**12 V AGM powersport battery**

**Who and why**
- Owners and dealers of motorcycles, quads and watercraft need a sealed lead-acid starter battery with its acid held in glass mat. They want to fit it and forget it.

**Fit**
- Standard tray, case size 20L: 175 x 87 mm at most. The hold-down strap needs a flat top 155 mm up, measured without cables, and pulls with up to 250 N.
- Terminals at two corners of one long side, 135 to 150 mm between centres. Positive is on the right with the terminals nearest.
- M6 ring lugs (6.4 mm hole) go on from above or from the side, with hand tools. A cable may push a terminal down with 130 N.

**Performance**
- 12 V system, charged at 14 to 15 V.
- At least 17 Ah over 20 hours.
- At least 280 A for 30 seconds at -18 °C.
- No more than 7 kg filled.

**Safety and life**
- No topping up, and no acid out when tipped.
- Surplus gas must escape without harm to the case. Air must stay out, and an outside flame must not get in.
- Must survive constant engine and trail vibration.
- A strap or bar laid across the top must not bridge the bare terminals.

**Making it**
- 200,000 a year.
- Middle of the market: unit cost matters, but a leaking battery costs us more.
- We are a battery maker with our own plastics moulding.
- Every moulded wall and rib needs at least half a degree of draft.
- We have no punch that works inside a deep, narrow cavity.

## Design

**Six cells in one tray**

Twelve volts from lead-acid means six cells at a little over 2 V. My first question is how to divide a 175 x 87 mm box. Two rows of three would give each cell about 590 cm² of positive plate, but with six positives and seven negatives a cell, or 78 plates in all. A chain through two rows of three also cannot end at two corners of the same long side. Six cells in one row do better. At a pitch of 28 mm each cell is 26.4 x 80 mm at the top, and its plates stand parallel to the end walls. If every second stack is turned round, each positive strap faces its neighbour's negative strap, and both end posts come out on the same long side.

I size the current paths for 310 A, to leave margin over 280. Four positives, 74 x 102 mm, stand between five negatives. That is 4 x 2 x 7.4 x 10.2 = 604 cm² of positive face and 0.51 A/cm². Three positives would see 0.68 A/cm². Five would leave an average of 1.05 mm per plate once the mats have their room, and with 0.25 mm of paste over each side the grid wires would be only 0.55 mm thick. Four it is, 54 plates in total.

For capacity, the positive paste comes to about 45 cm³ a cell. At some 4 g/cm³ and 4.5 g/Ah that is 40 Ah in theory, so 17 Ah asks for 42% of it. The acid is 0.81 L, or 135 mL a cell.

**Keeping the squeeze even in a tapered cell**

The glass mats hold the acid and also act as springs that keep the plates still. Each layer is 1.45 mm free and 1.05 mm in place, a squeeze of 28%. Ten layers a cell give up 4 mm. A mat folded round each positive makes eight of them, and one wrapped round the whole stack makes the other two.

The moulded cell must have draft. At half a degree a side it grows by 1.8 mm over the height of the plates. With parallel plates the squeeze would fall from 28% at the foot to about 15% at the top. So every plate thickens upward by 0.2 mm, the positives from 1.8 to 2.0 and the negatives from 1.3 to 1.5, and the stack fans out with the cell. The grids are cast in a book mould, which can be cut to that wedge. The paste is spread in and cured.

**Getting the current out**

The lead straps are cast onto the lugs, 14 x 5 mm in section: 310 / 70 = 4.4 A/mm². They sit 10.2 mm above the plates, so a strap cannot touch plates of the other pole.

Between cells I could carry a link over the partition, but it would interrupt the lid's weld exactly where two cells must stay apart. I go through the partition instead. Ten of the twelve straps have a tab, and a welder squeezes its lead into an 8 mm hole, where it fuses with the next cell's. The joint has 50 mm² square to its axis, so 6.2 A/mm² for 30 seconds. The hole is closed all round, and the packed lead seals it.

We cannot punch in there, so the holes are drilled from above. At 30 degrees the drill clears the top of the next partition by about 2 mm; at 20 degrees it would hit it.

The other two straps, one in each end cell, carry tapered posts. At the narrowest place, under the burn, a post is 7.7 mm across: 310 / 46.6 = 6.7 A/mm². Uncooled, lead at that density warms by about 6 K a second, so how much heat straps and terminals draw off in 30 seconds has still to be worked out.

**Terminals that take a spanner**

A thread cut in lead would strip. I use a bought steel M6 block nut, 15 x 8 x 8 mm, in a blind square pocket that stops it turning. A quarter turn of the nut serves the side hole instead of the top one. An M6 x 12 bolt through a 2 mm lug and the 3 mm roof gets 7 mm of thread. Each terminal is die cast in one with its bushing, and the lid is moulded round it. A buried oblong foot passes the bolt's torque to the lid. Three rings on the bushing give the plastic something to shrink onto.

The post is burned into a cup whose bottom is 7 mm above the first ring, so that the flame stays away from the seal. The bolt holes are 142 mm apart. The bare terminals end 2 mm below the deck, and a guard wall stands inboard of each, 1 mm higher than the terminal.

**One valve for six cells**

Six separate valves would mean six caps and six flame discs. One shared passage needs one cap, one disc and a manifold floor. Each cell breathes through its own funnel with a 1.5 mm hole, and weirs 2 mm high keep the droplets apart.

The valve is an EPDM cap stretched from 8.2 to 9 mm over a notched tube. Hoop tension gives 2.1 MPa x 0.098 x 0.73 / 4.9, about 31 kPa to open. Bore and tube both widen downward by half a degree, so at the cap's mouth 8.27 mm stretches to 9.07, and 2.1 MPa x 0.097 x 0.73 / 4.9 gives about 30 kPa. A bought porous PP disc, 16 x 3 mm, stops the cap from rising off and stands between an outside flame and the hydrogen. The gas then runs along a groove under the vent cover to both ends of the deck. A strip with six plugs closes the fill ports for good.

**The box**

Case and lid are injection moulded in PP, which resists the acid and can be welded. The partitions are only 1.6 mm at the top and 3.9 at the floor, because equal stacks push on both sides. The end walls have a stack on one side only, so they are 4 mm, falling to 3.3 at the foot between the ribs. The long walls are 3.2. The case carries 2 mm of stock on rim and partitions for the hot plate, and the lid has a trap behind its skirt for the flash.

**Order of work**

Paste and cure the grids, fold the mats, stack, wrap, and cast on the straps. Squeeze each stack and slide it into its cell between steel shims. Weld through the partitions. Weld the manifold floor into the lid, then the lid to the case, and burn the posts. Test for leaks, fill and form while the ports are open. Fit cap, disc, cover and strip, then the labels. The nuts go in last.

**Against the brief**

- Size: 175 x 87 x 155 mm as drawn, exactly on the limit. With nothing left for tolerance, it isn't shown for moulded parts, so the lid's mould must aim low. The bulge of the end walls in use is to be worked out and tested.
- Terminals: 142 mm, within 135 to 150, positive on the right, lugs from above or the side. Met.
- Voltage: six cells, about 13 V at rest. Met. Charging at 14 to 15 V: to be tested.
- Mass: lead 2.0 kg, paste 2.1, acid 1.1, plastics and mats 0.6, together about 5.8 kg. Rated 6.3 kg filled, against 7 allowed. Met.
- 17 Ah: rated 18.9 Ah, to be tested.
- 280 A at -18 °C: rated 310 A, to be tested.
- Strap, 250 N: over the whole of strip and cover this is under 0.04 MPa. A narrow strap loads the roof of the gas passage harder, so to be tested.
- Cable push, 130 N, and bolt torque: to be tested.
- Gas release, air seal and flame stop: to be tested. The 31 kPa depends on the rubber's stiffness.
- Tipping, vibration and life without topping up: to be tested.
- Bridging: met for a straight bar over bare terminals. Missed for a flexible metal strap pulled down at both ends along their row, which would touch both. With a lug on top, the bolt head stands about 4 mm above the deck, so there the side position is safer. Before release, each terminal must get an insulating cover that stays on over lug and bolt head. Its grip on the block, its room beside the guard wall and a way out for the cable, from above or from the side, have still to be worked out, and the model doesn't have it.
- Draft: met, with at least half a degree on every moulded wall and rib. Drawn straight, the short features up to 3.5 mm high would miss all of it, and so would the soft rubber valve cap and the sides of the lid's two drain grooves, which are taller but only 0.5 mm deep. Between the cells, the weld ribs of lid and manifold floor narrow from 1.6 mm at the root to 1.55 at the tip; along the long walls the lid's rib goes from 1.5 to 1.45.
- No punching in the cells: met.
- Cost and 200,000 a year: not costed, and cycle times not worked out. Both are needed before tooling is ordered.

The end walls worry me most. Gas alone bows them by roughly half a millimetre, the mats add to that, and PP creeps. At mid-height they stand about 1 mm inside the lid's outline. Gas, mats and creep must be summed against that before release, and if they exceed it, the end walls must be made stiffer. The second trade-off is the shared gas passage, which adds a long weld that must keep the cells apart. That it does isn't shown yet: the leak test needs a way to block the funnels, or the passage will hide a leak from cell to cell.

design.py (build123d, millimetres) builds the pieces and their assembly, and ends with product, the parts list, where each made piece names the folder of its shop programs. Its other words: bodies: what moves as one, the first standing still; joins: how the copies of a body hold; order: each copy with the way it comes from, and how far; set: formed after fitting; carries: the load of its use; yearly: how many are made in a year; spec: the ratings, loads, sizes and flows of such a product; tools: tool points with their payload; fills: oil, gas, sand, potting or vacuum in a vessel, not drawn.

FILE: design.py
"""Sealed 12 V 18.9 Ah AGM powersport battery: six lead-acid cells in series, with one relief valve."""
from math import radians, tan

from build123d import *

LENGTH, WIDTH, HEIGHT = 175, 87, 155
SEAM_Z, LEDGE_Z = 133, 138.5  # lower and upper edge of the lid's rim
SHOULDER_Z = 132.5  # still clear of the lid's skirt when the weld has closed
PLAY, WIDE_PLAY = 0.2, 0.4

LEAD = "zinc"
POSITIVE_MIX = "cast epoxy"
NEGATIVE_MIX = "cast epoxy"
GLASS_MAT = "felt"

# Case
CASE_L, CASE_W, CORNER_R, FOOT_R, DRAFT = 174.4, 86.4, 3, 1.5, 0.5
PANEL_W, PANEL_H, PANEL_DEPTH, END_RIB_W, END_RIB_PITCH = 78, 87, 0.7, 4, 68
CELLS, CELL_PITCH, CELL_W, CELL_R, PARTITION, FLOOR = 6, 28, 80, 1.2, 1.6, 2.5
CELL_L = CELL_PITCH - PARTITION
CELL_X = [(i - (CELLS - 1) / 2) * CELL_PITCH for i in range(CELLS)]
SLOPE = tan(radians(DRAFT))

# Hot-plate weld: the lid's ribs and the case each lose MELT as flash; all of it is drawn off the case
SEAL_Z, MELT = 133.5, 1  # the lid's ribs end here as moulded
FLASH_Z, FLASH_W, FLASH_H, FLASH_TRAP = 133.1, 0.6, 2.8, 1

# Lid; its heights count from the ledge
WALL, SKIRT, TUBE_WALL = 2, 1, 1.5
SEAL = SEAL_Z - LEDGE_Z
DECK_L, DECK_FRONT, DECK_BACK, DECK_DRAFT = 168, -40, 13, 5
DECK_H = HEIGHT - LEDGE_Z
GUARD_PITCH, GUARD_W, GUARD_END, GUARD_H = 106.5, 8.5, 42, 15.5
STRIP_L, STRIP_W, STRIP_T = 165, 23, 2
COVER_W, COVER_Y = 20.5, -22.5
CHANNEL_H, CHANNEL_FRONT, CHANNEL_BACK = DECK_H - STRIP_T, COVER_Y - COVER_W / 2 - PLAY, 13.5
VENT_W, VENT_H, DRAIN_W, DRAIN_DEPTH = 8, 0.7, 1.5, 0.5
PORT_D, PORT_SEAT, PORT_BORE, PORT_DEPTH = 12, 3, 13.8, 8
PLUG_L, PLUG_WALL, PLUG_GRIP, BEAD = 6, 1.6, 0.8, 0.3
PEGS, PEG_D, PEG_HOLE, PEG_L, PEG_PITCH = 6, 3, 3.6, 1.2, 28
MARK_X, MARK_Y, MARK_L, MARK_W, MARK_H = 38, 28, 9, 1.6, 0.4  # polarity signs
PLINTH_L, PLINTH_W, PLINTH_H = 21, 12, 1.2

# Gas passage and relief valve
PASSAGE_BACK, PASSAGE_WALL = -13.5, 2.5
MANIFOLD_L, MANIFOLD_W, MANIFOLD_Y, MANIFOLD_TOP, MANIFOLD_T = 164.2, 25.2, -25.5, 2, 1.5
BASIN_DEPTH, FALL_D, FALL_H, SHEAR = 2, 20, 0.5, 0.2
FUNNEL_D, FUNNEL_H, FUNNEL_HOLE = 6, 4, 1.5
WELL_D, WELL_DEPTH, DISC_D, DISC_T = 13, 10, 16, 3
SEAT_D, SEAT_H, NOTCH = 9, 5, 1.5
CAP_BORE, CAP_WALL, CAP_SKIRT, CAP_CROWN = 8.2, 0.8, 4, 1.7
SEAT_TOP = CHANNEL_H - WELL_DEPTH + SEAT_H
RELIEF_BAR = 0.39

# Plates, with their thickness at the foot, and mats
PLATE_W, PLATE_H, POSITIVE_T, NEGATIVE_T, POSITIVES = 74, 102, 1.8, 1.3, 4
FRAME, TOP_BAR, WIRE_W, WIRE_COVER, COLUMNS, ROWS = 2, 4, 1.2, 0.25, 5, 9
LUG_W, LUG_Y, LUG_GRIP = 10, 20, 3
MAT_T, MAT_W, MAT_H = 1.45, 79, 112  # the edges turn against the case's long walls
MAT_SQUEEZED = 1.05  # by 28%, over the whole height of the plates
FAN = 2 * DRAFT / (2 * POSITIVES + 1)
PLATE_PITCH = POSITIVE_T + NEGATIVE_T + 2 * MAT_SQUEEZED
FOLD_X = (POSITIVES * PLATE_PITCH + NEGATIVE_T + MAT_SQUEEZED - 3 * MAT_T) / 2  # centre of the outer mat's folds
FOLD_Z = FLOOR + 2 * MAT_T
PLATE_Z = FOLD_Z + POSITIVE_T / 2
POSITIVE_X = [(i - (POSITIVES - 1) / 2) * PLATE_PITCH for i in range(POSITIVES)]
NEGATIVE_X = [(i - POSITIVES / 2) * PLATE_PITCH for i in range(POSITIVES + 1)]

# Straps, intercell welds and posts
STRAP_Z, STRAP_END, STRAP_W, STRAP_T, CAST_DRAFT = 118.5, 12.8, 14, 5, 1.5
TAB_H, TAB_T, TAB_TIP, TAB_R = 14.5, 4.6, 4, 4
WELD_Z, WELD_D, WELD_GRIP = 126.5, 8, 0.08
WELD_SLANT = 30  # the holes are drilled in over the next partition, not punched square
DIMPLE_Z, DIMPLE_D, DIMPLE_FLOOR, DIMPLE_DEPTH = 127.4, 6.6, 5.4, 2.5
POST_X, POST_D, POST_TIP, POST_STOCK = CELL_X[-1], 8.2, 7.6, 0.7
TAB_FACE = CELL_L / 2 - (SEAL_Z - STRAP_Z) * SLOPE
CAST_SLOPE = tan(radians(CAST_DRAFT))
LUG_TOP = STRAP_Z + LUG_GRIP - PLATE_Z

# Terminals, for M6 ring lugs; their heights count from the ledge
TERMINAL_X, TERMINAL_Y, TERMINAL_L, TERMINAL_W, TERMINAL_H, TERMINAL_R = 71, 31.5, 17, 14, 14.5, 2.2
BOLT_HOLE = 6.6
FOOT_L, FOOT_W, FOOT_T, FOOT_Y = 19.6, 10, 2, 30
BUSH_D, BUSH_TOP, BUSH_H, MOUTH_D, CUP_D, CUP_H = 11.8, 9, 10, 11, 8.6, 4
RING_D, GROOVE_W, GROOVE_DEPTH = 13.6, 1.6, 1
NUT_L, NUT_AF, NUT_PLAY, THREAD, ROOF = 15, 8, 0.25, 6, 3
BOLT_X, BOLT_Y = TERMINAL_X - POST_X, TERMINAL_Y - LUG_Y
POCKET_Z = TERMINAL_H - ROOF - (NUT_AF + NUT_PLAY) / 2
NUT_Z = POCKET_Z - NUT_PLAY / 2  # the nut's middle as it lies in the pocket
POST_H = LEDGE_Z + BUSH_TOP - STRAP_Z - STRAP_T  # burned down flush with the cup
THROAT_D = POST_TIP + (POST_D - POST_TIP) * CUP_H / POST_H + PLAY  # the bore under the cup

# Labels, centred on their walls
LABEL_L, LABEL_H, LABEL_R, LABEL_Z = 101, 67, 3, 77
STICKER_D, STICKER_Z, FILM = 32, 88, 0.1

UP = (Align.CENTER, Align.CENTER, Align.MIN)
DOWN = (Align.CENTER, Align.CENTER, Align.MAX)
FROM_EDGE = (Align.CENTER, Align.MIN)
SIDE = [(-1) ** i for i in range(CELLS)]  # the row of each cell's positive lugs
WELDS = [(x + CELL_PITCH / 2, -side * LUG_Y) for x, side in zip(CELL_X[:-1], SIDE)]
POSTS = [Pos(-POST_X, LUG_Y), Pos(POST_X, LUG_Y)]  # positive, negative


def wall_at(size, z):
    """Half of an outside size of the case at the height z."""
    return size / 2 - (SHOULDER_Z - z) * SLOPE


def standing(x):
    """The foot of the plate x off its cell's middle: the stack fans out with the cell's draft"""
    return Pos(x, 0, PLATE_Z) * Rot(Y=FAN * 2 * x / PLATE_PITCH)


def upright(x, side):
    """Stands a flat plate there, with its lug in the row of that side."""
    return standing(x) * Rot(Z=90 * side) * Rot(X=90)


def rim(inset):
    """An outline that lies inset from the edge of the lid."""
    return RectangleRounded(LENGTH - 2 * inset, WIDTH - 2 * inset, CORNER_R - inset, mode=Mode.PRIVATE)


def cell_room():
    """One cell; the stack fills it from wall to wall"""
    with BuildPart(mode=Mode.PRIVATE) as cell:
        with BuildSketch(Plane.XY.offset(SEAL_Z)):
            RectangleRounded(CELL_L, CELL_W, CELL_R)
        extrude(amount=FLOOR - SEAL_Z, taper=DRAFT)
        fillet(cell.edges().group_by(Axis.Z)[0], 0.6)
    return cell.part


def moulded_case():
    """The case as it leaves the mould, with stock on rim and partitions for the hot plate."""
    room, weld_rim = cell_room(), rim(SKIRT + FLASH_TRAP)
    with BuildPart() as case:
        with BuildSketch(Plane.XY.offset(SHOULDER_Z)):
            RectangleRounded(CASE_L, CASE_W, CORNER_R)
        extrude(amount=-SHOULDER_Z, taper=DRAFT)
        fillet(case.edges().group_by(Axis.Z)[0], FOOT_R)
        with BuildPart(mode=Mode.SUBTRACT):  # the end walls slope in toward the foot, beside two ribs
            with BuildSketch(Plane.XZ):
                top = wall_at(CASE_L, PANEL_H)
                Polygon((wall_at(CASE_L, 0) - PANEL_DEPTH, 0), (top, 0), (top, PANEL_H), align=None)
                mirror(about=Plane.YZ)
            extrude(amount=PANEL_W / 2, both=True)
            with BuildSketch(Plane.YZ):
                Trapezoid(PANEL_W, PANEL_H, 90 - DRAFT, align=FROM_EDGE)
                with GridLocations(END_RIB_PITCH, 0, 2, 1):
                    Trapezoid(END_RIB_W, PANEL_H, 90 + DRAFT, align=FROM_EDGE, mode=Mode.SUBTRACT)
            extrude(amount=LENGTH, both=True, mode=Mode.INTERSECT)
        for height, taper in (SHOULDER_Z - SEAL_Z, -DRAFT), (2 * MELT, DRAFT):
            with BuildSketch(Plane.XY.offset(SEAL_Z)):  # weld rim inside the lid's skirt, and its stock
                add(weld_rim)
            extrude(amount=height, taper=taper)
        with BuildSketch(Plane.XY.offset(SEAL_Z)), GridLocations(CELL_PITCH, 0, CELLS, 1):
            RectangleRounded(CELL_L, CELL_W, CELL_R)
        extrude(amount=2 * MELT, taper=-DRAFT, mode=Mode.SUBTRACT)
        with GridLocations(CELL_PITCH, 0, CELLS, 1):
            add(room, mode=Mode.SUBTRACT)
    return case.part


def pierced_case():
    """With one closed weld hole in each partition"""
    moulding = moulded_case()
    with BuildPart() as case:
        add(moulding)
        with Locations(*[(x, y, WELD_Z) for x, y in WELDS]):
            Cylinder(WELD_D / 2, WELD_D, rotation=(0, 90 + WELD_SLANT, 0), mode=Mode.SUBTRACT)
    return case.part


def make_case():  # as welded: the stock lies as flash on both sides of each seam
    blank = pierced_case()
    outer, inner = rim(SKIRT + FLASH_TRAP - FLASH_W), rim(SKIRT + FLASH_TRAP)
    with BuildPart() as case:
        add(blank)
        split(bisect_by=Plane.XY.offset(SEAL_Z), keep=Keep.BOTTOM)
        with BuildSketch(Plane.XY.offset(FLASH_Z)):
            add(outer)
            add(inner, mode=Mode.SUBTRACT)
            with GridLocations(CELL_PITCH, 0, CELLS, 1):
                RectangleRounded(CELL_L, CELL_W, CELL_R)
                RectangleRounded(CELL_L - 2 * FLASH_W, CELL_W - 2 * FLASH_W, CELL_R - FLASH_W, mode=Mode.SUBTRACT)
        extrude(amount=FLASH_H)
    return case.part


def deck(inset, bottom, top):
    """The raised deck with its two guard walls, or a body that lies inset from their faces."""
    with BuildPart(mode=Mode.PRIVATE) as body:
        with BuildSketch(Plane.XY.offset(bottom)), Locations((0, DECK_FRONT + inset)):
            Rectangle(DECK_L - 2 * inset, DECK_BACK - DECK_FRONT - 2 * inset, align=FROM_EDGE)
            with GridLocations(GUARD_PITCH, 0, 2, 1):
                Rectangle(GUARD_W - 2 * inset, GUARD_END - DECK_FRONT - 2 * inset, align=FROM_EDGE)
        extrude(amount=top - bottom)
        draft(body.faces().filter_by(Axis.Z, reverse=True), Plane.XY.offset(bottom), DECK_DRAFT)
        fillet(body.edges().group_by(Axis.Z)[1], 0.6 if inset else 2)
    return body.part


def manifold_seat(oversize=0):
    """The wedge that the manifold floor fills in the lid, down through the weld ribs"""
    with BuildPart(mode=Mode.PRIVATE) as wedge:
        with BuildSketch(Plane.XY.offset(MANIFOLD_TOP)):
            RectangleRounded(MANIFOLD_L + 2 * oversize, MANIFOLD_W + 2 * oversize, 1 + oversize)
        extrude(amount=SEAL - MANIFOLD_TOP)
        draft(wedge.faces().filter_by(Axis.Z, reverse=True), Plane.XY.offset(MANIFOLD_TOP), DECK_DRAFT)
    return wedge.part


def lid_shot():
    """The room in the lid's mould, before the terminals stand in it."""
    seam = SEAM_Z - LEDGE_Z
    outside, inside = deck(0, 0, DECK_H), deck(WALL, -WALL, DECK_H - WALL)
    drain_floor, seat = deck(DRAIN_DEPTH, 0, DECK_H), manifold_seat()
    skirt, weld_rim = rim(SKIRT), rim(SKIRT + FLASH_TRAP)
    with BuildPart() as lid:
        with BuildSketch(Plane.XY.offset(seam)):
            RectangleRounded(LENGTH, WIDTH, CORNER_R)
        extrude(amount=-seam, taper=1)
        fillet(lid.edges().group_by(Axis.Z)[-1], 0.8)
        with BuildPart() as top:
            add(outside)
            with Locations((0, 0, GUARD_H)):
                Box(LENGTH, WIDTH, DECK_H, align=(Align.CENTER, Align.MIN, Align.MIN), mode=Mode.SUBTRACT)
            rims = top.faces().filter_by(Axis.Z).sort_by(Axis.Z)[1:].edges()
            fillet(rims.filter_by(lambda e: abs(e.center().Y) > 1), 1)
            with BuildSketch(Plane.XY.offset(CHANNEL_H)), Locations((0, CHANNEL_FRONT)):  # for cover and strip
                Rectangle(LENGTH, CHANNEL_BACK - CHANNEL_FRONT, align=FROM_EDGE)
            extrude(amount=STRIP_T, taper=-DRAFT, mode=Mode.SUBTRACT)
            with BuildPart(mode=Mode.SUBTRACT):  # a drain groove under each vent slit
                with BuildSketch(Plane.YZ), Locations((COVER_Y, 0)):
                    Trapezoid(DRAIN_W, DECK_H, 90 + DRAFT, align=FROM_EDGE)
                extrude(amount=LENGTH, both=True)
                add(drain_floor, mode=Mode.SUBTRACT)
        with BuildSketch(), Locations((-MARK_X, MARK_Y), (MARK_X, MARK_Y)):
            Rectangle(MARK_L, MARK_W)
        extrude(amount=MARK_H, taper=DRAFT)
        with BuildSketch(), Locations((-MARK_X, MARK_Y)):
            Rectangle(MARK_W, MARK_L)
        extrude(amount=MARK_H, taper=DRAFT)

        # skirt, flash trap, weld ribs, head room of the cells and gas passage
        with BuildPart(mode=Mode.SUBTRACT):  # drawn from the roots of the ribs, which narrow toward their tips
            with BuildSketch(Plane.XY.offset(-WALL)):
                add(skirt)
            extrude(amount=seam + WALL, taper=-DRAFT)
            with BuildSketch(Plane.XY.offset(-WALL)):
                add(weld_rim)
            extrude(amount=SEAL + WALL, taper=DRAFT, mode=Mode.SUBTRACT)
            with BuildSketch(Plane.XY.offset(-WALL)), GridLocations(CELL_PITCH, 0, CELLS, 1):
                RectangleRounded(CELL_L, CELL_W, CELL_R)
            extrude(amount=SEAL + WALL, taper=-DRAFT)
        with BuildPart(mode=Mode.SUBTRACT):
            add(inside)
            with BuildSketch(Plane.XY.offset(CHANNEL_H - WALL)), Locations((0, CHANNEL_FRONT - WALL)):
                Rectangle(LENGTH, WIDTH, align=FROM_EDGE)
            extrude(amount=STRIP_T, taper=-DRAFT, mode=Mode.SUBTRACT)
            with BuildSketch(Plane.XY.offset(CHANNEL_H - WALL)), Locations((0, PASSAGE_BACK)):
                Rectangle(LENGTH, PASSAGE_WALL, align=FROM_EDGE)
                with GridLocations(CELL_PITCH, 0, CELLS - 1, 1):
                    Rectangle(PARTITION + 2 * CHANNEL_H * SLOPE, WIDTH, align=FROM_EDGE)
            extrude(amount=-CHANNEL_H, taper=DRAFT, mode=Mode.SUBTRACT)
        with Locations((0, MANIFOLD_Y)):
            add(seat, mode=Mode.SUBTRACT)

        # fill ports
        with BuildSketch(Plane.XY.offset(CHANNEL_H)), GridLocations(CELL_PITCH, 0, CELLS, 1):
            Circle(PORT_BORE / 2 + TUBE_WALL)
        extrude(amount=-PORT_DEPTH, taper=1)
        with Locations((0, 0, CHANNEL_H)), GridLocations(CELL_PITCH, 0, CELLS, 1):
            for flare, depth in (PORT_SEAT * SLOPE, PORT_SEAT), (0.3, 0.4):  # seat and lead-in
                Cone(PORT_D / 2, PORT_D / 2 + flare, depth, align=DOWN, mode=Mode.SUBTRACT)
            with Locations((0, 0, -PORT_SEAT)):
                Cone(PORT_BORE / 2, (PORT_BORE - PLAY) / 2, PORT_DEPTH - PORT_SEAT, align=DOWN, mode=Mode.SUBTRACT)

        # valve well and notched tube; the disc wedges into the top of the well and is welded on its step
        well = Plane((0, COVER_Y, CHANNEL_H))
        for wall, mode in (TUBE_WALL, Mode.ADD), (0, Mode.SUBTRACT):
            for d, depth, taper in (DISC_D + PLAY, DISC_T, 3), (WELL_D, WELL_DEPTH, 1):
                with BuildSketch(well):
                    Circle(d / 2 + wall)
                extrude(amount=-depth - wall, taper=taper, mode=mode)
        with BuildPart() as tube:
            with BuildSketch(well.offset(SEAT_H - WELL_DEPTH)):
                Circle(SEAT_D / 2)
            extrude(amount=-SEAT_H)
            draft(tube.faces().filter_by(GeomType.CYLINDER), Plane.XY.offset(SEAT_TOP), DRAFT)
            chamfer(tube.edges().sort_by(Axis.Z)[-1], 0.5)
        with BuildSketch(well.offset(-WELL_DEPTH - TUBE_WALL)):
            Circle(SEAT_D / 2 - TUBE_WALL)
        extrude(amount=SEAT_H + TUBE_WALL, taper=1, mode=Mode.SUBTRACT)
        with BuildSketch(Plane.YZ), Locations((COVER_Y, SEAT_TOP)):
            Trapezoid(NOTCH, NOTCH, 90 + DRAFT, align=(Align.CENTER, Align.MAX))
        extrude(amount=(SEAT_D + 1) / 2, both=True, mode=Mode.SUBTRACT)
        with Locations(well), GridLocations(PEG_PITCH, 0, PEGS, 1):
            Cone(PEG_HOLE / 2 + TUBE_WALL - PLAY, PEG_HOLE / 2 + TUBE_WALL, PEG_L + TUBE_WALL, align=DOWN)
            Cone((PEG_HOLE - PLAY) / 2, PEG_HOLE / 2, PEG_L, align=DOWN, mode=Mode.SUBTRACT)

        # a plinth over the foot of each terminal
        with BuildSketch(), Locations((-POST_X, FOOT_Y), (POST_X, FOOT_Y)):
            RectangleRounded(PLINTH_L, PLINTH_W, 1)
        extrude(amount=PLINTH_H, taper=DECK_DRAFT)
        # a pad under that foot, and a boss round the rings
        with BuildSketch(), Locations((-POST_X, FOOT_Y), (POST_X, FOOT_Y)):
            RectangleRounded(FOOT_L + 2 * TUBE_WALL, FOOT_W + 2 * WALL, 1)
        extrude(amount=-FOOT_T - TUBE_WALL, taper=1)
        with BuildSketch(), Locations(*POSTS):
            Circle(RING_D / 2 + WALL)
        extrude(amount=-BUSH_H, taper=1)
    return lid.part


def make_lid():
    shot, casting = lid_shot(), terminal_body()
    with BuildPart() as lid:
        add(shot)
        with Locations(*POSTS):
            add(casting, mode=Mode.SUBTRACT)
    return lid.part


def manifold_tray(wedge):
    """Ribs, basins and funnels of the manifold floor, worked into its wedge"""
    with BuildPart() as floor:
        add(wedge)
        with BuildSketch(Plane.XY.offset(-WALL)), GridLocations(CELL_PITCH, 0, CELLS, 1):  # leaves five weld ribs
            Rectangle(CELL_L, CELL_W)
        extrude(amount=SEAL + WALL, taper=-DRAFT, mode=Mode.SUBTRACT)
        # one basin a cell; the weirs between them keep its acid apart and stiffen the ribs
        with BuildSketch(Plane.XY.offset(MANIFOLD_TOP)) as basins:
            Rectangle(MANIFOLD_L - 2 * MANIFOLD_T, MANIFOLD_W - 2 * MANIFOLD_T)
            with GridLocations(CELL_PITCH, 0, CELLS - 1, 1):
                Rectangle(PARTITION, MANIFOLD_W, mode=Mode.SUBTRACT)
            fillet(basins.vertices(), 2)
        extrude(amount=-BASIN_DEPTH, taper=2, mode=Mode.SUBTRACT)
        # each falls to a funnel, which lets gas up and droplets back
        with Locations((0, 0, MANIFOLD_TOP - BASIN_DEPTH - FALL_H)), GridLocations(CELL_PITCH, 0, CELLS, 1):
            Cone(FUNNEL_D / 2, FALL_D / 2, FALL_H, align=UP, mode=Mode.SUBTRACT)
            Cone(FUNNEL_HOLE / 2 + MANIFOLD_T, FUNNEL_D / 2 + MANIFOLD_T, FUNNEL_H, align=DOWN)
            Cone(FUNNEL_HOLE / 2, FUNNEL_D / 2, FUNNEL_H, align=DOWN, mode=Mode.SUBTRACT)
    return floor.part


def moulded_manifold_floor():
    """With a shear joint all round, ribs included: tight below, slack above to lead in and take the melt"""
    tight, slack = manifold_seat(SHEAR), manifold_seat(-SHEAR)
    with BuildPart() as wedge:
        add(tight)
        split(bisect_by=Plane.XY, keep=Keep.BOTTOM)
        add(slack)
    return manifold_tray(wedge.part)


def make_manifold_floor():  # as welded: it fills its seat, and its ribs run on in the lid's
    return manifold_tray(manifold_seat())


def make_sealing_strip():
    with BuildPart() as plug:  # drawn unsqueezed in the port's seat
        with BuildSketch(Plane.XZ):
            r = (PORT_D + PLUG_GRIP) / 2
            Polygon((r - PLUG_WALL, 0), (r - PLUG_WALL + 0.1, -PLUG_L), (PORT_D / 2 - BEAD, -PLUG_L),
                    (r + BEAD, -PORT_SEAT - BEAD), (r + BEAD, -PORT_SEAT), (r - PORT_SEAT * SLOPE, -PORT_SEAT),
                    (r, 0), align=None)
        revolve(axis=Axis.Z)
    with BuildPart() as strip:
        with BuildSketch():
            Rectangle(STRIP_L, STRIP_W)
        extrude(amount=STRIP_T, taper=DRAFT)
        fillet(strip.edges().group_by(Axis.Z)[-1], 0.4)
        with GridLocations(CELL_PITCH, 0, CELLS, 1):
            add(plug.part)
    return strip.part


def make_vent_cover():
    with BuildPart() as cover:
        with BuildSketch():
            Rectangle(STRIP_L, COVER_W)
        extrude(amount=STRIP_T, taper=DRAFT)
        fillet(cover.edges().group_by(Axis.Z)[-1], 0.4)
        with BuildSketch(Plane.YZ):  # gas leaves at both ends
            Trapezoid(VENT_W, VENT_H, 90 - DRAFT, align=FROM_EDGE)
        extrude(amount=STRIP_L, both=True, mode=Mode.SUBTRACT)
        with Locations((0, 0, VENT_H)), GridLocations(PEG_PITCH, 0, PEGS, 1):  # pegs for the spot welds
            Cone(PEG_D / 2 - WIDE_PLAY, PEG_D / 2, PEG_L + VENT_H, align=DOWN)
    return cover.part


def make_valve_cap():  # 50 Shore A, drawn slack: the tube stretches it 10%, and it lifts near 31 kPa
    with BuildPart() as cap:
        with Locations((0, 0, CAP_CROWN)):
            Cone(CAP_BORE / 2 + CAP_WALL + CAP_SKIRT * SLOPE, CAP_BORE / 2 + CAP_WALL - CAP_CROWN * SLOPE,
                 CAP_CROWN + CAP_SKIRT, align=DOWN)
        fillet(cap.edges().sort_by(Axis.Z)[-1], 0.8)
        Cone(CAP_BORE / 2 + CAP_SKIRT * SLOPE, CAP_BORE / 2, CAP_SKIRT, align=DOWN, mode=Mode.SUBTRACT)
        chamfer(cap.edges().group_by(Axis.Z)[0].sort_by(SortBy.RADIUS)[0], 0.4)
    return cap.part


def make_flame_arrestor():
    with BuildPart() as disc:
        Cylinder(DISC_D / 2, DISC_T, align=UP)
    return disc.part


def plate_room(thickness, width):
    """The wedge between the two faces of a plate, lying flat"""
    with BuildPart(mode=Mode.PRIVATE) as wedge:
        with BuildSketch(Plane.YZ):
            foot = thickness / 2
            top = foot + LUG_TOP * tan(radians(FAN / 2))
            Polygon((0, -foot), (LUG_TOP, -top), (LUG_TOP, top), (0, foot), align=None)
        extrude(amount=width / 2, both=True)
    return wedge.part


def paste(thickness):
    """The active mass: it fills the grid's frame and buries the wires"""
    w, h, wire = PLATE_W - 2 * FRAME, PLATE_H - FRAME - TOP_BAR, thickness - 2 * WIRE_COVER
    wedge = plate_room(thickness, PLATE_W)
    with BuildPart() as mass:
        add(wedge)
        with Locations((0, FRAME + h / 2)):
            Box(w, h, 2 * thickness, mode=Mode.INTERSECT)
            with GridLocations(w / COLUMNS, 0, COLUMNS - 1, 1):
                Box(WIRE_W, h, wire, mode=Mode.SUBTRACT)
            with GridLocations(0, h / ROWS, 1, ROWS - 1):
                Box(w, WIRE_W, wire, mode=Mode.SUBTRACT)
    return mass.part


def grid(thickness):
    """Frame, wires and lug of a plate, lying flat"""
    wedge, room = plate_room(thickness, PLATE_W), paste(thickness)
    with BuildPart() as frame:
        with BuildSketch() as outline:
            Rectangle(PLATE_W, PLATE_H, align=FROM_EDGE)
            with Locations((LUG_Y, 0)):
                Rectangle(LUG_W, LUG_TOP, align=FROM_EDGE)
            fillet(outline.vertices().filter_by_position(Axis.Y, 0, PLATE_H), 1.2)
        extrude(amount=thickness, both=True)
        add(wedge, mode=Mode.INTERSECT)
        add(room, mode=Mode.SUBTRACT)
    return frame.part


def make_positive_grid():
    return grid(POSITIVE_T)


def make_negative_grid():
    return grid(NEGATIVE_T)


def make_positive_paste():
    return paste(POSITIVE_T)


def make_negative_paste():
    return paste(NEGATIVE_T)


def make_separator():  # folded round a positive plate and drawn unsqueezed
    with BuildPart() as mat:
        with BuildSketch(Plane.XZ):
            for r, mode in (POSITIVE_T / 2 + MAT_T, Mode.ADD), (POSITIVE_T / 2, Mode.SUBTRACT):
                Circle(r, mode=mode)
                Rectangle(2 * r, MAT_H, align=FROM_EDGE, mode=mode)
        extrude(amount=MAT_W / 2, both=True)
    return mat.part


def make_outer_mat():  # folded round the whole stack, between it and the cell, and drawn unsqueezed
    with BuildPart() as mat:
        with BuildSketch(Plane.XZ):
            for r, mode in (2 * MAT_T, Mode.ADD), (MAT_T, Mode.SUBTRACT):
                with BuildSketch(mode=mode) as fold:
                    foot = FOLD_X + r
                    top = foot + (MAT_H + r) * SLOPE
                    Polygon((-foot, -r), (foot, -r), (top, MAT_H), (-top, MAT_H), align=None)
                    fillet(fold.vertices().group_by(Axis.Y)[0], r)
        extrude(amount=MAT_W / 2, both=True)
    return mat.part


def tab_strap(foot=STRAP_END, lean=-CAST_SLOPE):
    """Strap with a flat tab, whose face rises from x = foot; as cast, it stands clear of the partition"""
    tip = foot + TAB_H * lean
    with BuildPart() as strap:
        with BuildSketch(Plane.XZ) as side:
            Polygon((-STRAP_END, 0), (foot, 0), (tip, TAB_H), (tip - TAB_TIP, TAB_H),
                    (foot + STRAP_T * lean - TAB_T, STRAP_T), (STRAP_T * CAST_SLOPE - STRAP_END, STRAP_T), align=None)
            fillet(side.vertices().group_by(Axis.Y)[1], 0.5)
        extrude(amount=STRAP_W, both=True)
        with BuildSketch(Plane.YZ) as end:
            Trapezoid(STRAP_W, TAB_H, 90 - CAST_DRAFT, align=FROM_EDGE)
            fillet(end.vertices().group_by(Axis.Y)[-1], TAB_R)
        extrude(amount=CELL_L, both=True, mode=Mode.INTERSECT)
    return strap.part


def welded_strap(slant):
    """The electrode clamps the tab on the partition and sinks a dimple; that lead packs the hole"""
    clamped = tab_strap(TAB_FACE, SLOPE)
    with BuildPart() as strap:
        add(clamped)
        with Locations((CELL_PITCH / 2, 0, WELD_Z - STRAP_Z)):
            Cylinder((WELD_D + WELD_GRIP) / 2, WELD_D, rotation=(0, 90 + slant, 0))
        split(bisect_by=Plane.YZ.offset(CELL_PITCH / 2), keep=Keep.BOTTOM)  # where it fuses with the next cell's
        with Locations(Location((TAB_FACE - TAB_T, 0, DIMPLE_Z - STRAP_Z), (0, 90, 0))):
            Cone(DIMPLE_D / 2, DIMPLE_FLOOR / 2, DIMPLE_DEPTH, align=UP, mode=Mode.SUBTRACT)
    return strap.part


def post_strap(burned=False):
    """Strap of an end cell, with the post that rises through the bushing; its tip melts into the cup"""
    with BuildPart() as strap:
        with BuildSketch():
            RectangleRounded(2 * STRAP_END, STRAP_W, 1.5)
        extrude(amount=STRAP_T, taper=CAST_DRAFT)
        with Locations((0, 0, STRAP_T + POST_H)):
            Cone(POST_D / 2, POST_TIP / 2, POST_H, align=DOWN)
            if burned:
                Cone(THROAT_D / 2, CUP_D / 2, CUP_H, align=DOWN)
            else:
                Cone(POST_TIP / 2, POST_TIP / 2 - PLAY, POST_STOCK, align=UP)
        fillet(strap.edges().filter_by_position(Axis.Z, STRAP_T - PLAY, STRAP_T + PLAY), 0.8)
    return strap.part


def round_lugs(casting, plates, thickness):
    """A strap as it is cast round the lugs of its plates."""
    lug = plate_room(thickness, LUG_W)
    with BuildPart() as strap:
        add(casting)
        with Locations(*[Pos(Z=-STRAP_Z) * upright(x, 1) for x in plates]):
            add(lug, mode=Mode.SUBTRACT)
    return strap.part


def make_positive_strap():
    return round_lugs(welded_strap(-WELD_SLANT), POSITIVE_X, POSITIVE_T)


def make_negative_strap():
    return round_lugs(welded_strap(WELD_SLANT), NEGATIVE_X, NEGATIVE_T)


def make_positive_post():
    return round_lugs(post_strap(burned=True), POSITIVE_X, POSITIVE_T)


def make_negative_post():
    return round_lugs(post_strap(burned=True), NEGATIVE_X, NEGATIVE_T)


def terminal_body():
    """Block and bushing, one casting round the post's axis, without its hollows."""
    with BuildPart(mode=Mode.PRIVATE) as body:
        with BuildSketch(), Locations((0, BOLT_Y)):
            Rectangle(TERMINAL_L, TERMINAL_W)
        extrude(amount=TERMINAL_H, taper=DRAFT)
        fillet(body.edges().filter_by(Axis.Y).group_by(Axis.Z)[-1], TERMINAL_R)
        ends = body.faces().sort_by(Axis.Y)
        fillet((ends[0].edges() + ends[-1].edges()).filter_by_position(Axis.Z, 1, HEIGHT), 0.5)
        # the foot lies buried in the lid and takes the bolt's torque
        with BuildSketch(), Locations((0, FOOT_Y - LUG_Y)):
            RectangleRounded(FOOT_L, FOOT_W, 1)
        extrude(amount=-FOOT_T, taper=CAST_DRAFT)
        # the bushing rises behind the deck, so that the post is burned well above the three sealing rings
        with BuildSketch() as neck:
            Circle(BUSH_D / 2)
        for length in BUSH_TOP, -FOOT_T:
            extrude(neck.sketch, length, taper=1)
        with BuildSketch(Plane.XZ), Locations((RING_D / 2, -(BUSH_H + FOOT_T) / 2)):
            Rectangle(RING_D / 2, BUSH_H - FOOT_T, align=(Align.MAX, Align.CENTER))
            with GridLocations(0, 2 * GROOVE_W, 1, 2):
                Trapezoid(GROOVE_W, GROOVE_DEPTH, 85, rotation=90, align=FROM_EDGE, mode=Mode.SUBTRACT)
        revolve(axis=Axis.Z)
    return body.part


def nut_pocket():
    """Open at the outer end: pushed in flush, the nut meets the far wall and lines up with both holes"""
    with BuildPart(mode=Mode.PRIVATE) as pocket:
        with BuildSketch(Plane.YZ.offset(BOLT_X - NUT_L / 2)), Locations((BOLT_Y, POCKET_Z)):
            RectangleRounded(NUT_AF + NUT_PLAY, NUT_AF + NUT_PLAY, 0.4)
        extrude(amount=TERMINAL_L, taper=-DRAFT)
    return pocket.part


def make_negative_terminal():
    body, pocket = terminal_body(), nut_pocket()
    with BuildPart() as terminal:
        add(body)
        add(pocket, mode=Mode.SUBTRACT)
        with Locations((BOLT_X, BOLT_Y, NUT_Z)):
            for turn in 0, -90:  # bolt holes from above, and from the long side
                Cylinder(BOLT_HOLE / 2, TERMINAL_W, rotation=(turn, 0, 0), align=UP, mode=Mode.SUBTRACT)
        with BuildSketch(Plane.XZ):  # the mouth finds the post as the lid comes down; the cup holds its melt
            Polygon((0, -BUSH_H), (MOUTH_D / 2, -BUSH_H), (POST_D / 2 + PLAY, 2 - BUSH_H),
                    (THROAT_D / 2, BUSH_TOP - CUP_H), (CUP_D / 2, BUSH_TOP), (0, BUSH_TOP), align=None)
        revolve(axis=Axis.Z, mode=Mode.SUBTRACT)
    return terminal.part


def make_positive_terminal():
    return mirror(make_negative_terminal(), Plane.YZ)


def make_nut():  # M6 block nut of square bar: a quarter turn takes it from the top hole to the side hole
    with BuildPart() as nut:
        Box(NUT_L, NUT_AF, NUT_AF)
        chamfer(nut.edges(), 0.4)
        Hole(THREAD / 2)
    return nut.part


def make_warning_label():
    with BuildPart() as label:
        with BuildSketch():
            RectangleRounded(LABEL_L, LABEL_H, LABEL_R)
        extrude(amount=FILM)
    return label.part


def make_sticker():
    with BuildPart() as sticker:
        Cylinder(STICKER_D / 2, FILM, align=UP)
    return sticker.part


if __name__ == "__main__":
    positives = [Pos(X=x) * upright(dx, side) for x, side in zip(CELL_X, SIDE) for dx in POSITIVE_X]
    negatives = [Pos(X=x) * upright(dx, -side) for x, side in zip(CELL_X, SIDE) for dx in NEGATIVE_X]
    plus = [Pos(x, side * LUG_Y, STRAP_Z) * Rot(Z=180) for x, side in zip(CELL_X, SIDE)]
    minus = [Pos(x, -side * LUG_Y, STRAP_Z) for x, side in zip(CELL_X, SIDE)]
    channel_z = LEDGE_Z + CHANNEL_H
    assembly = Compound(children=[
        Location() * make_case(),  # Case-1
        *(positives * make_positive_grid()),  # Positive grid
        *(positives * make_positive_paste()),  # Positive paste
        *(negatives * make_negative_grid()),  # Negative grid
        *(negatives * make_negative_paste()),  # Negative paste
        *([Pos(X=x) * standing(dx) for x in CELL_X for dx in POSITIVE_X] * make_separator()),  # Separator
        *([Pos(x, 0, FOLD_Z) for x in CELL_X] * make_outer_mat()),  # Outer mat
        *(plus[1:] * make_positive_strap()),  # Positive strap
        *(minus[:-1] * make_negative_strap()),  # Negative strap
        plus[0] * make_positive_post(),  # Positive post-1
        minus[-1] * make_negative_post(),  # Negative post-1
        Pos(0, 0, LEDGE_Z) * make_lid(),  # Lid-1
        Pos(0, MANIFOLD_Y, LEDGE_Z) * make_manifold_floor(),  # Manifold floor-1
        Pos(Z=LEDGE_Z) * POSTS[0] * make_positive_terminal(),  # Positive terminal-1
        Pos(Z=LEDGE_Z) * POSTS[1] * make_negative_terminal(),  # Negative terminal-1
        *([Pos(x, TERMINAL_Y, LEDGE_Z + NUT_Z) for x in (-TERMINAL_X, TERMINAL_X)] * make_nut()),  # Nut
        Pos(0, COVER_Y, LEDGE_Z + SEAT_TOP) * make_valve_cap(),  # Valve cap-1
        Pos(0, COVER_Y, channel_z - DISC_T) * make_flame_arrestor(),  # Flame arrestor-1
        Pos(0, COVER_Y, channel_z) * make_vent_cover(),  # Vent cover-1
        Pos(0, 0, channel_z) * make_sealing_strip(),  # Sealing strip-1
        Pos(0, -wall_at(CASE_W, LABEL_Z), LABEL_Z) * Rot(X=90 + DRAFT) * make_warning_label(),  # Warning label-1
        Pos(-wall_at(CASE_L, STICKER_Z), 0, STICKER_Z) * Rot(Y=-90 - DRAFT) * make_sticker(),  # Sticker-1
    ])


def copies(name, cell):
    """The copies of a grid, paste or separator that stand in one cell."""
    n = POSITIVES + name.startswith("Negative")
    return [f"{name}-{cell * n + k + 1}" for k in range(n)]


STRAPS = {"Positive": ["Positive post-1"] + [f"Positive strap-{i}" for i in range(1, CELLS)],
          "Negative": [f"Negative strap-{i}" for i in range(1, CELLS)] + ["Negative post-1"]}
TERMINALS = ["Positive terminal-1", "Negative terminal-1"]
ABOVE, BELOW = [0, 0, 1], [0, 0, -1]
LUG_FACES = [(TERMINAL_Y, TERMINAL_H, ABOVE), (TERMINAL_Y + TERMINAL_W / 2 - NUT_Z * SLOPE, NUT_Z, [0, 1, 0])]


def stack(cell):
    """Paste the grids, wrap the positives, set the negatives between them, wrap all and cast on the straps."""
    pasted = {pole: [{"put": copies(f"{pole} grid", cell)},
                     {"put": copies(f"{pole} paste", cell), "in_place": "poured"}] for pole in STRAPS}
    return {"group": f"stack {cell + 1}", "steps": [
        *pasted["Positive"],
        {"put": copies("Separator", cell), "from": BELOW, "travel": 120},
        {"group": f"negatives {cell + 1}", "steps": pasted["Negative"]},
        {"put": [f"@negatives {cell + 1}"], "from": ABOVE, "travel": 120},
        {"put": [f"Outer mat-{cell + 1}"], "from": BELOW, "travel": 120},
        {"put": [STRAPS[pole][cell] for pole in STRAPS], "from": ABOVE, "travel": 10}]}  # cast in place


BLACK = "#26252b plastic"
product = {
    "name": "12 V AGM powersport battery",
    "yearly": 200000,
    "pieces": {
        "Case": {"folder": "case", "material": "PP", "finish": BLACK, "set": True},
        "Lid": {"folder": "lid", "material": "PP", "finish": BLACK},
        "Manifold floor": {"folder": "manifold_floor", "material": "PP", "finish": BLACK, "set": True},
        "Sealing strip": {"folder": "sealing_strip", "material": "TPE", "finish": BLACK},  # polyolefin, 40 Shore D
        "Vent cover": {"folder": "vent_cover", "material": "PP", "finish": BLACK},
        "Valve cap": {"folder": "valve_cap", "material": "rubber EPDM", "finish": "black rubber"},
        "Positive grid": {"folder": "positive_grid", "material": LEAD, "finish": LEAD},
        "Negative grid": {"folder": "negative_grid", "material": LEAD, "finish": LEAD},
        "Positive paste": {"folder": "positive_paste", "material": POSITIVE_MIX, "finish": "#5a3326 plastic"},
        "Negative paste": {"folder": "negative_paste", "material": NEGATIVE_MIX, "finish": "#77787c plastic"},
        "Separator": {"folder": "separator", "material": GLASS_MAT, "finish": "white felt"},
        "Outer mat": {"folder": "outer_mat", "material": GLASS_MAT, "finish": "white felt"},
        "Positive strap": {"folder": "positive_strap", "material": LEAD, "finish": LEAD, "set": True},
        "Negative strap": {"folder": "negative_strap", "material": LEAD, "finish": LEAD, "set": True},
        "Positive post": {"folder": "positive_post", "material": LEAD, "finish": LEAD, "set": True},
        "Negative post": {"folder": "negative_post", "material": LEAD, "finish": LEAD, "set": True},
        "Positive terminal": {"folder": "positive_terminal", "material": LEAD, "finish": LEAD},
        "Negative terminal": {"folder": "negative_terminal", "material": LEAD, "finish": LEAD},
        "Warning label": {"folder": "warning_label", "material": "polyester film", "finish": "white plastic"},
        "Sticker": {"folder": "sticker", "material": "polyester film", "finish": "white plastic"},
        "Flame arrestor": {"bought": "porous sintered PP vent disc 16 x 3", "material": "PP",
                           "finish": "white plastic", "grams": 0.4},
        "Nut": {"bought": "battery terminal block nut M6, 15 x 8 x 8, zinc plated", "material": "steel",
                "finish": "zinc steel", "grams": 6,
                "threads": [{"male": False, "d": THREAD, "pitch": 1,
                             "from": [0, 0, -NUT_AF / 2], "to": [0, 0, NUT_AF / 2]}]},
    },
    "bodies": {"battery": ["Case-1"]},
    "joins": [
        # the paste is spread into its grid and cured, and the straps are cast on the lugs
        *[[over, frame, "overmould"] for pole in STRAPS for cell in range(CELLS)
          for frame, mass in zip(copies(f"{pole} grid", cell), copies(f"{pole} paste", cell))
          for over in (mass, STRAPS[pole][cell])],
        *[[f"Negative strap-{i}", f"Positive strap-{i}", "weld"] for i in range(1, CELLS)],  # resistance welds
        *[[f"{pole} strap-{i}", "Case-1", "press"] for pole in STRAPS for i in range(1, CELLS)],  # extruded tight
        *[["Lid-1", name, "overmould"] for name in TERMINALS],
        *[[name, "Lid-1", "weld"] for name in ("Manifold floor-1", "Flame arrestor-1", "Vent cover-1")],  # ultrasonic
        ["Lid-1", "Case-1", "weld"], ["Manifold floor-1", "Case-1", "weld"],  # hot plate, with raised lands
        # a small gas flame, in a cooled copper collar that holds the cup and screens deck and block
        *[[f"{pole} post-1", f"{pole} terminal-1", "weld"] for pole in STRAPS],
        # the nuts come in a bag with two M6 x 12 bolts, and lie loose here until the cables are bolted on
        *[[f"Nut-{i}", name, "rests"] for i, name in enumerate(TERMINALS, 1)],
        ["Valve cap-1", "Lid-1", "press"],  # it grips by its own stretch, and its skirt lifts to vent
        ["Sealing strip-1", "Lid-1", "snap"],
        ["Warning label-1", "Case-1", "glue"], ["Sticker-1", "Case-1", "glue"],  # self-adhesive
    ],
    "order": [
        {"put": ["Case-1"]},
        # each stack is squeezed, and slides into its cell between two steel shims
        *[step for cell in range(CELLS)
          for step in (stack(cell), {"put": [f"@stack {cell + 1}"], "from": ABOVE, "travel": 140})],
        # the lid is moulded round its terminals, not put over them
        {"group": "lid", "steps": [{"put": TERMINALS}, {"put": ["Lid-1"], "from": ABOVE, "travel": 30},
                                   {"put": ["Manifold floor-1"], "from": BELOW, "travel": 15}]},
        {"put": ["@lid"], "from": ABOVE, "travel": 25},
        # the posts are burned, and the cells leak-tested, filled and given their forming charge, before they are shut
        *[{"put": [name], "from": ABOVE, "travel": 20}
          for name in ("Valve cap-1", "Flame arrestor-1", "Vent cover-1", "Sealing strip-1")],
        {"put": ["Warning label-1"], "from": [0, -1, 0], "travel": 10},
        {"put": ["Sticker-1"], "from": [-1, 0, 0], "travel": 10},
        {"put": ["Nut-1"], "from": [-1, 0, 0], "travel": 25},
        {"put": ["Nut-2"], "from": [1, 0, 0], "travel": 25},
    ],
    # 1.34 g/cm3 when charged, enough for 21.7 Ah; it takes up 96% of the pores of mats and paste
    "fills": [{"in": "Case-1", "of": "sulfuric acid in water", "litres": 0.81}],
    "carries": [{"on": ["Sealing strip-1", "Vent cover-1"], "newtons": 300}],  # the tray's strap
    "spec": {"size": [LENGTH, WIDTH, HEIGHT], "grams": 6300, "volts": 12, "amps": 310, "ka": 1.4,
             "mates": [[name, "lug M6", [x, y, LEDGE_Z + z], way]
                       for name, x in zip(TERMINALS, (-TERMINAL_X, TERMINAL_X)) for y, z, way in LUG_FACES],
             "swap": {"pull": ABOVE, "grip": "Case-1", "live": False, "tools": True},  # the cables come off first
             "loads": [{"in": "Case-1", "bar": RELIEF_BAR}, {"on": TERMINALS[1], "newtons": 150, "way": BELOW}],
             # hydrogen and oxygen, from the farthest cell to the valve
             "flows": [{"of": "air", "bar": RELIEF_BAR, "bore": 1,
                        "in": [CELL_X[0], 0, WELD_Z], "out": [0, COVER_Y, LEDGE_Z + SEAT_TOP - SEAT_H / 2]}]},
}
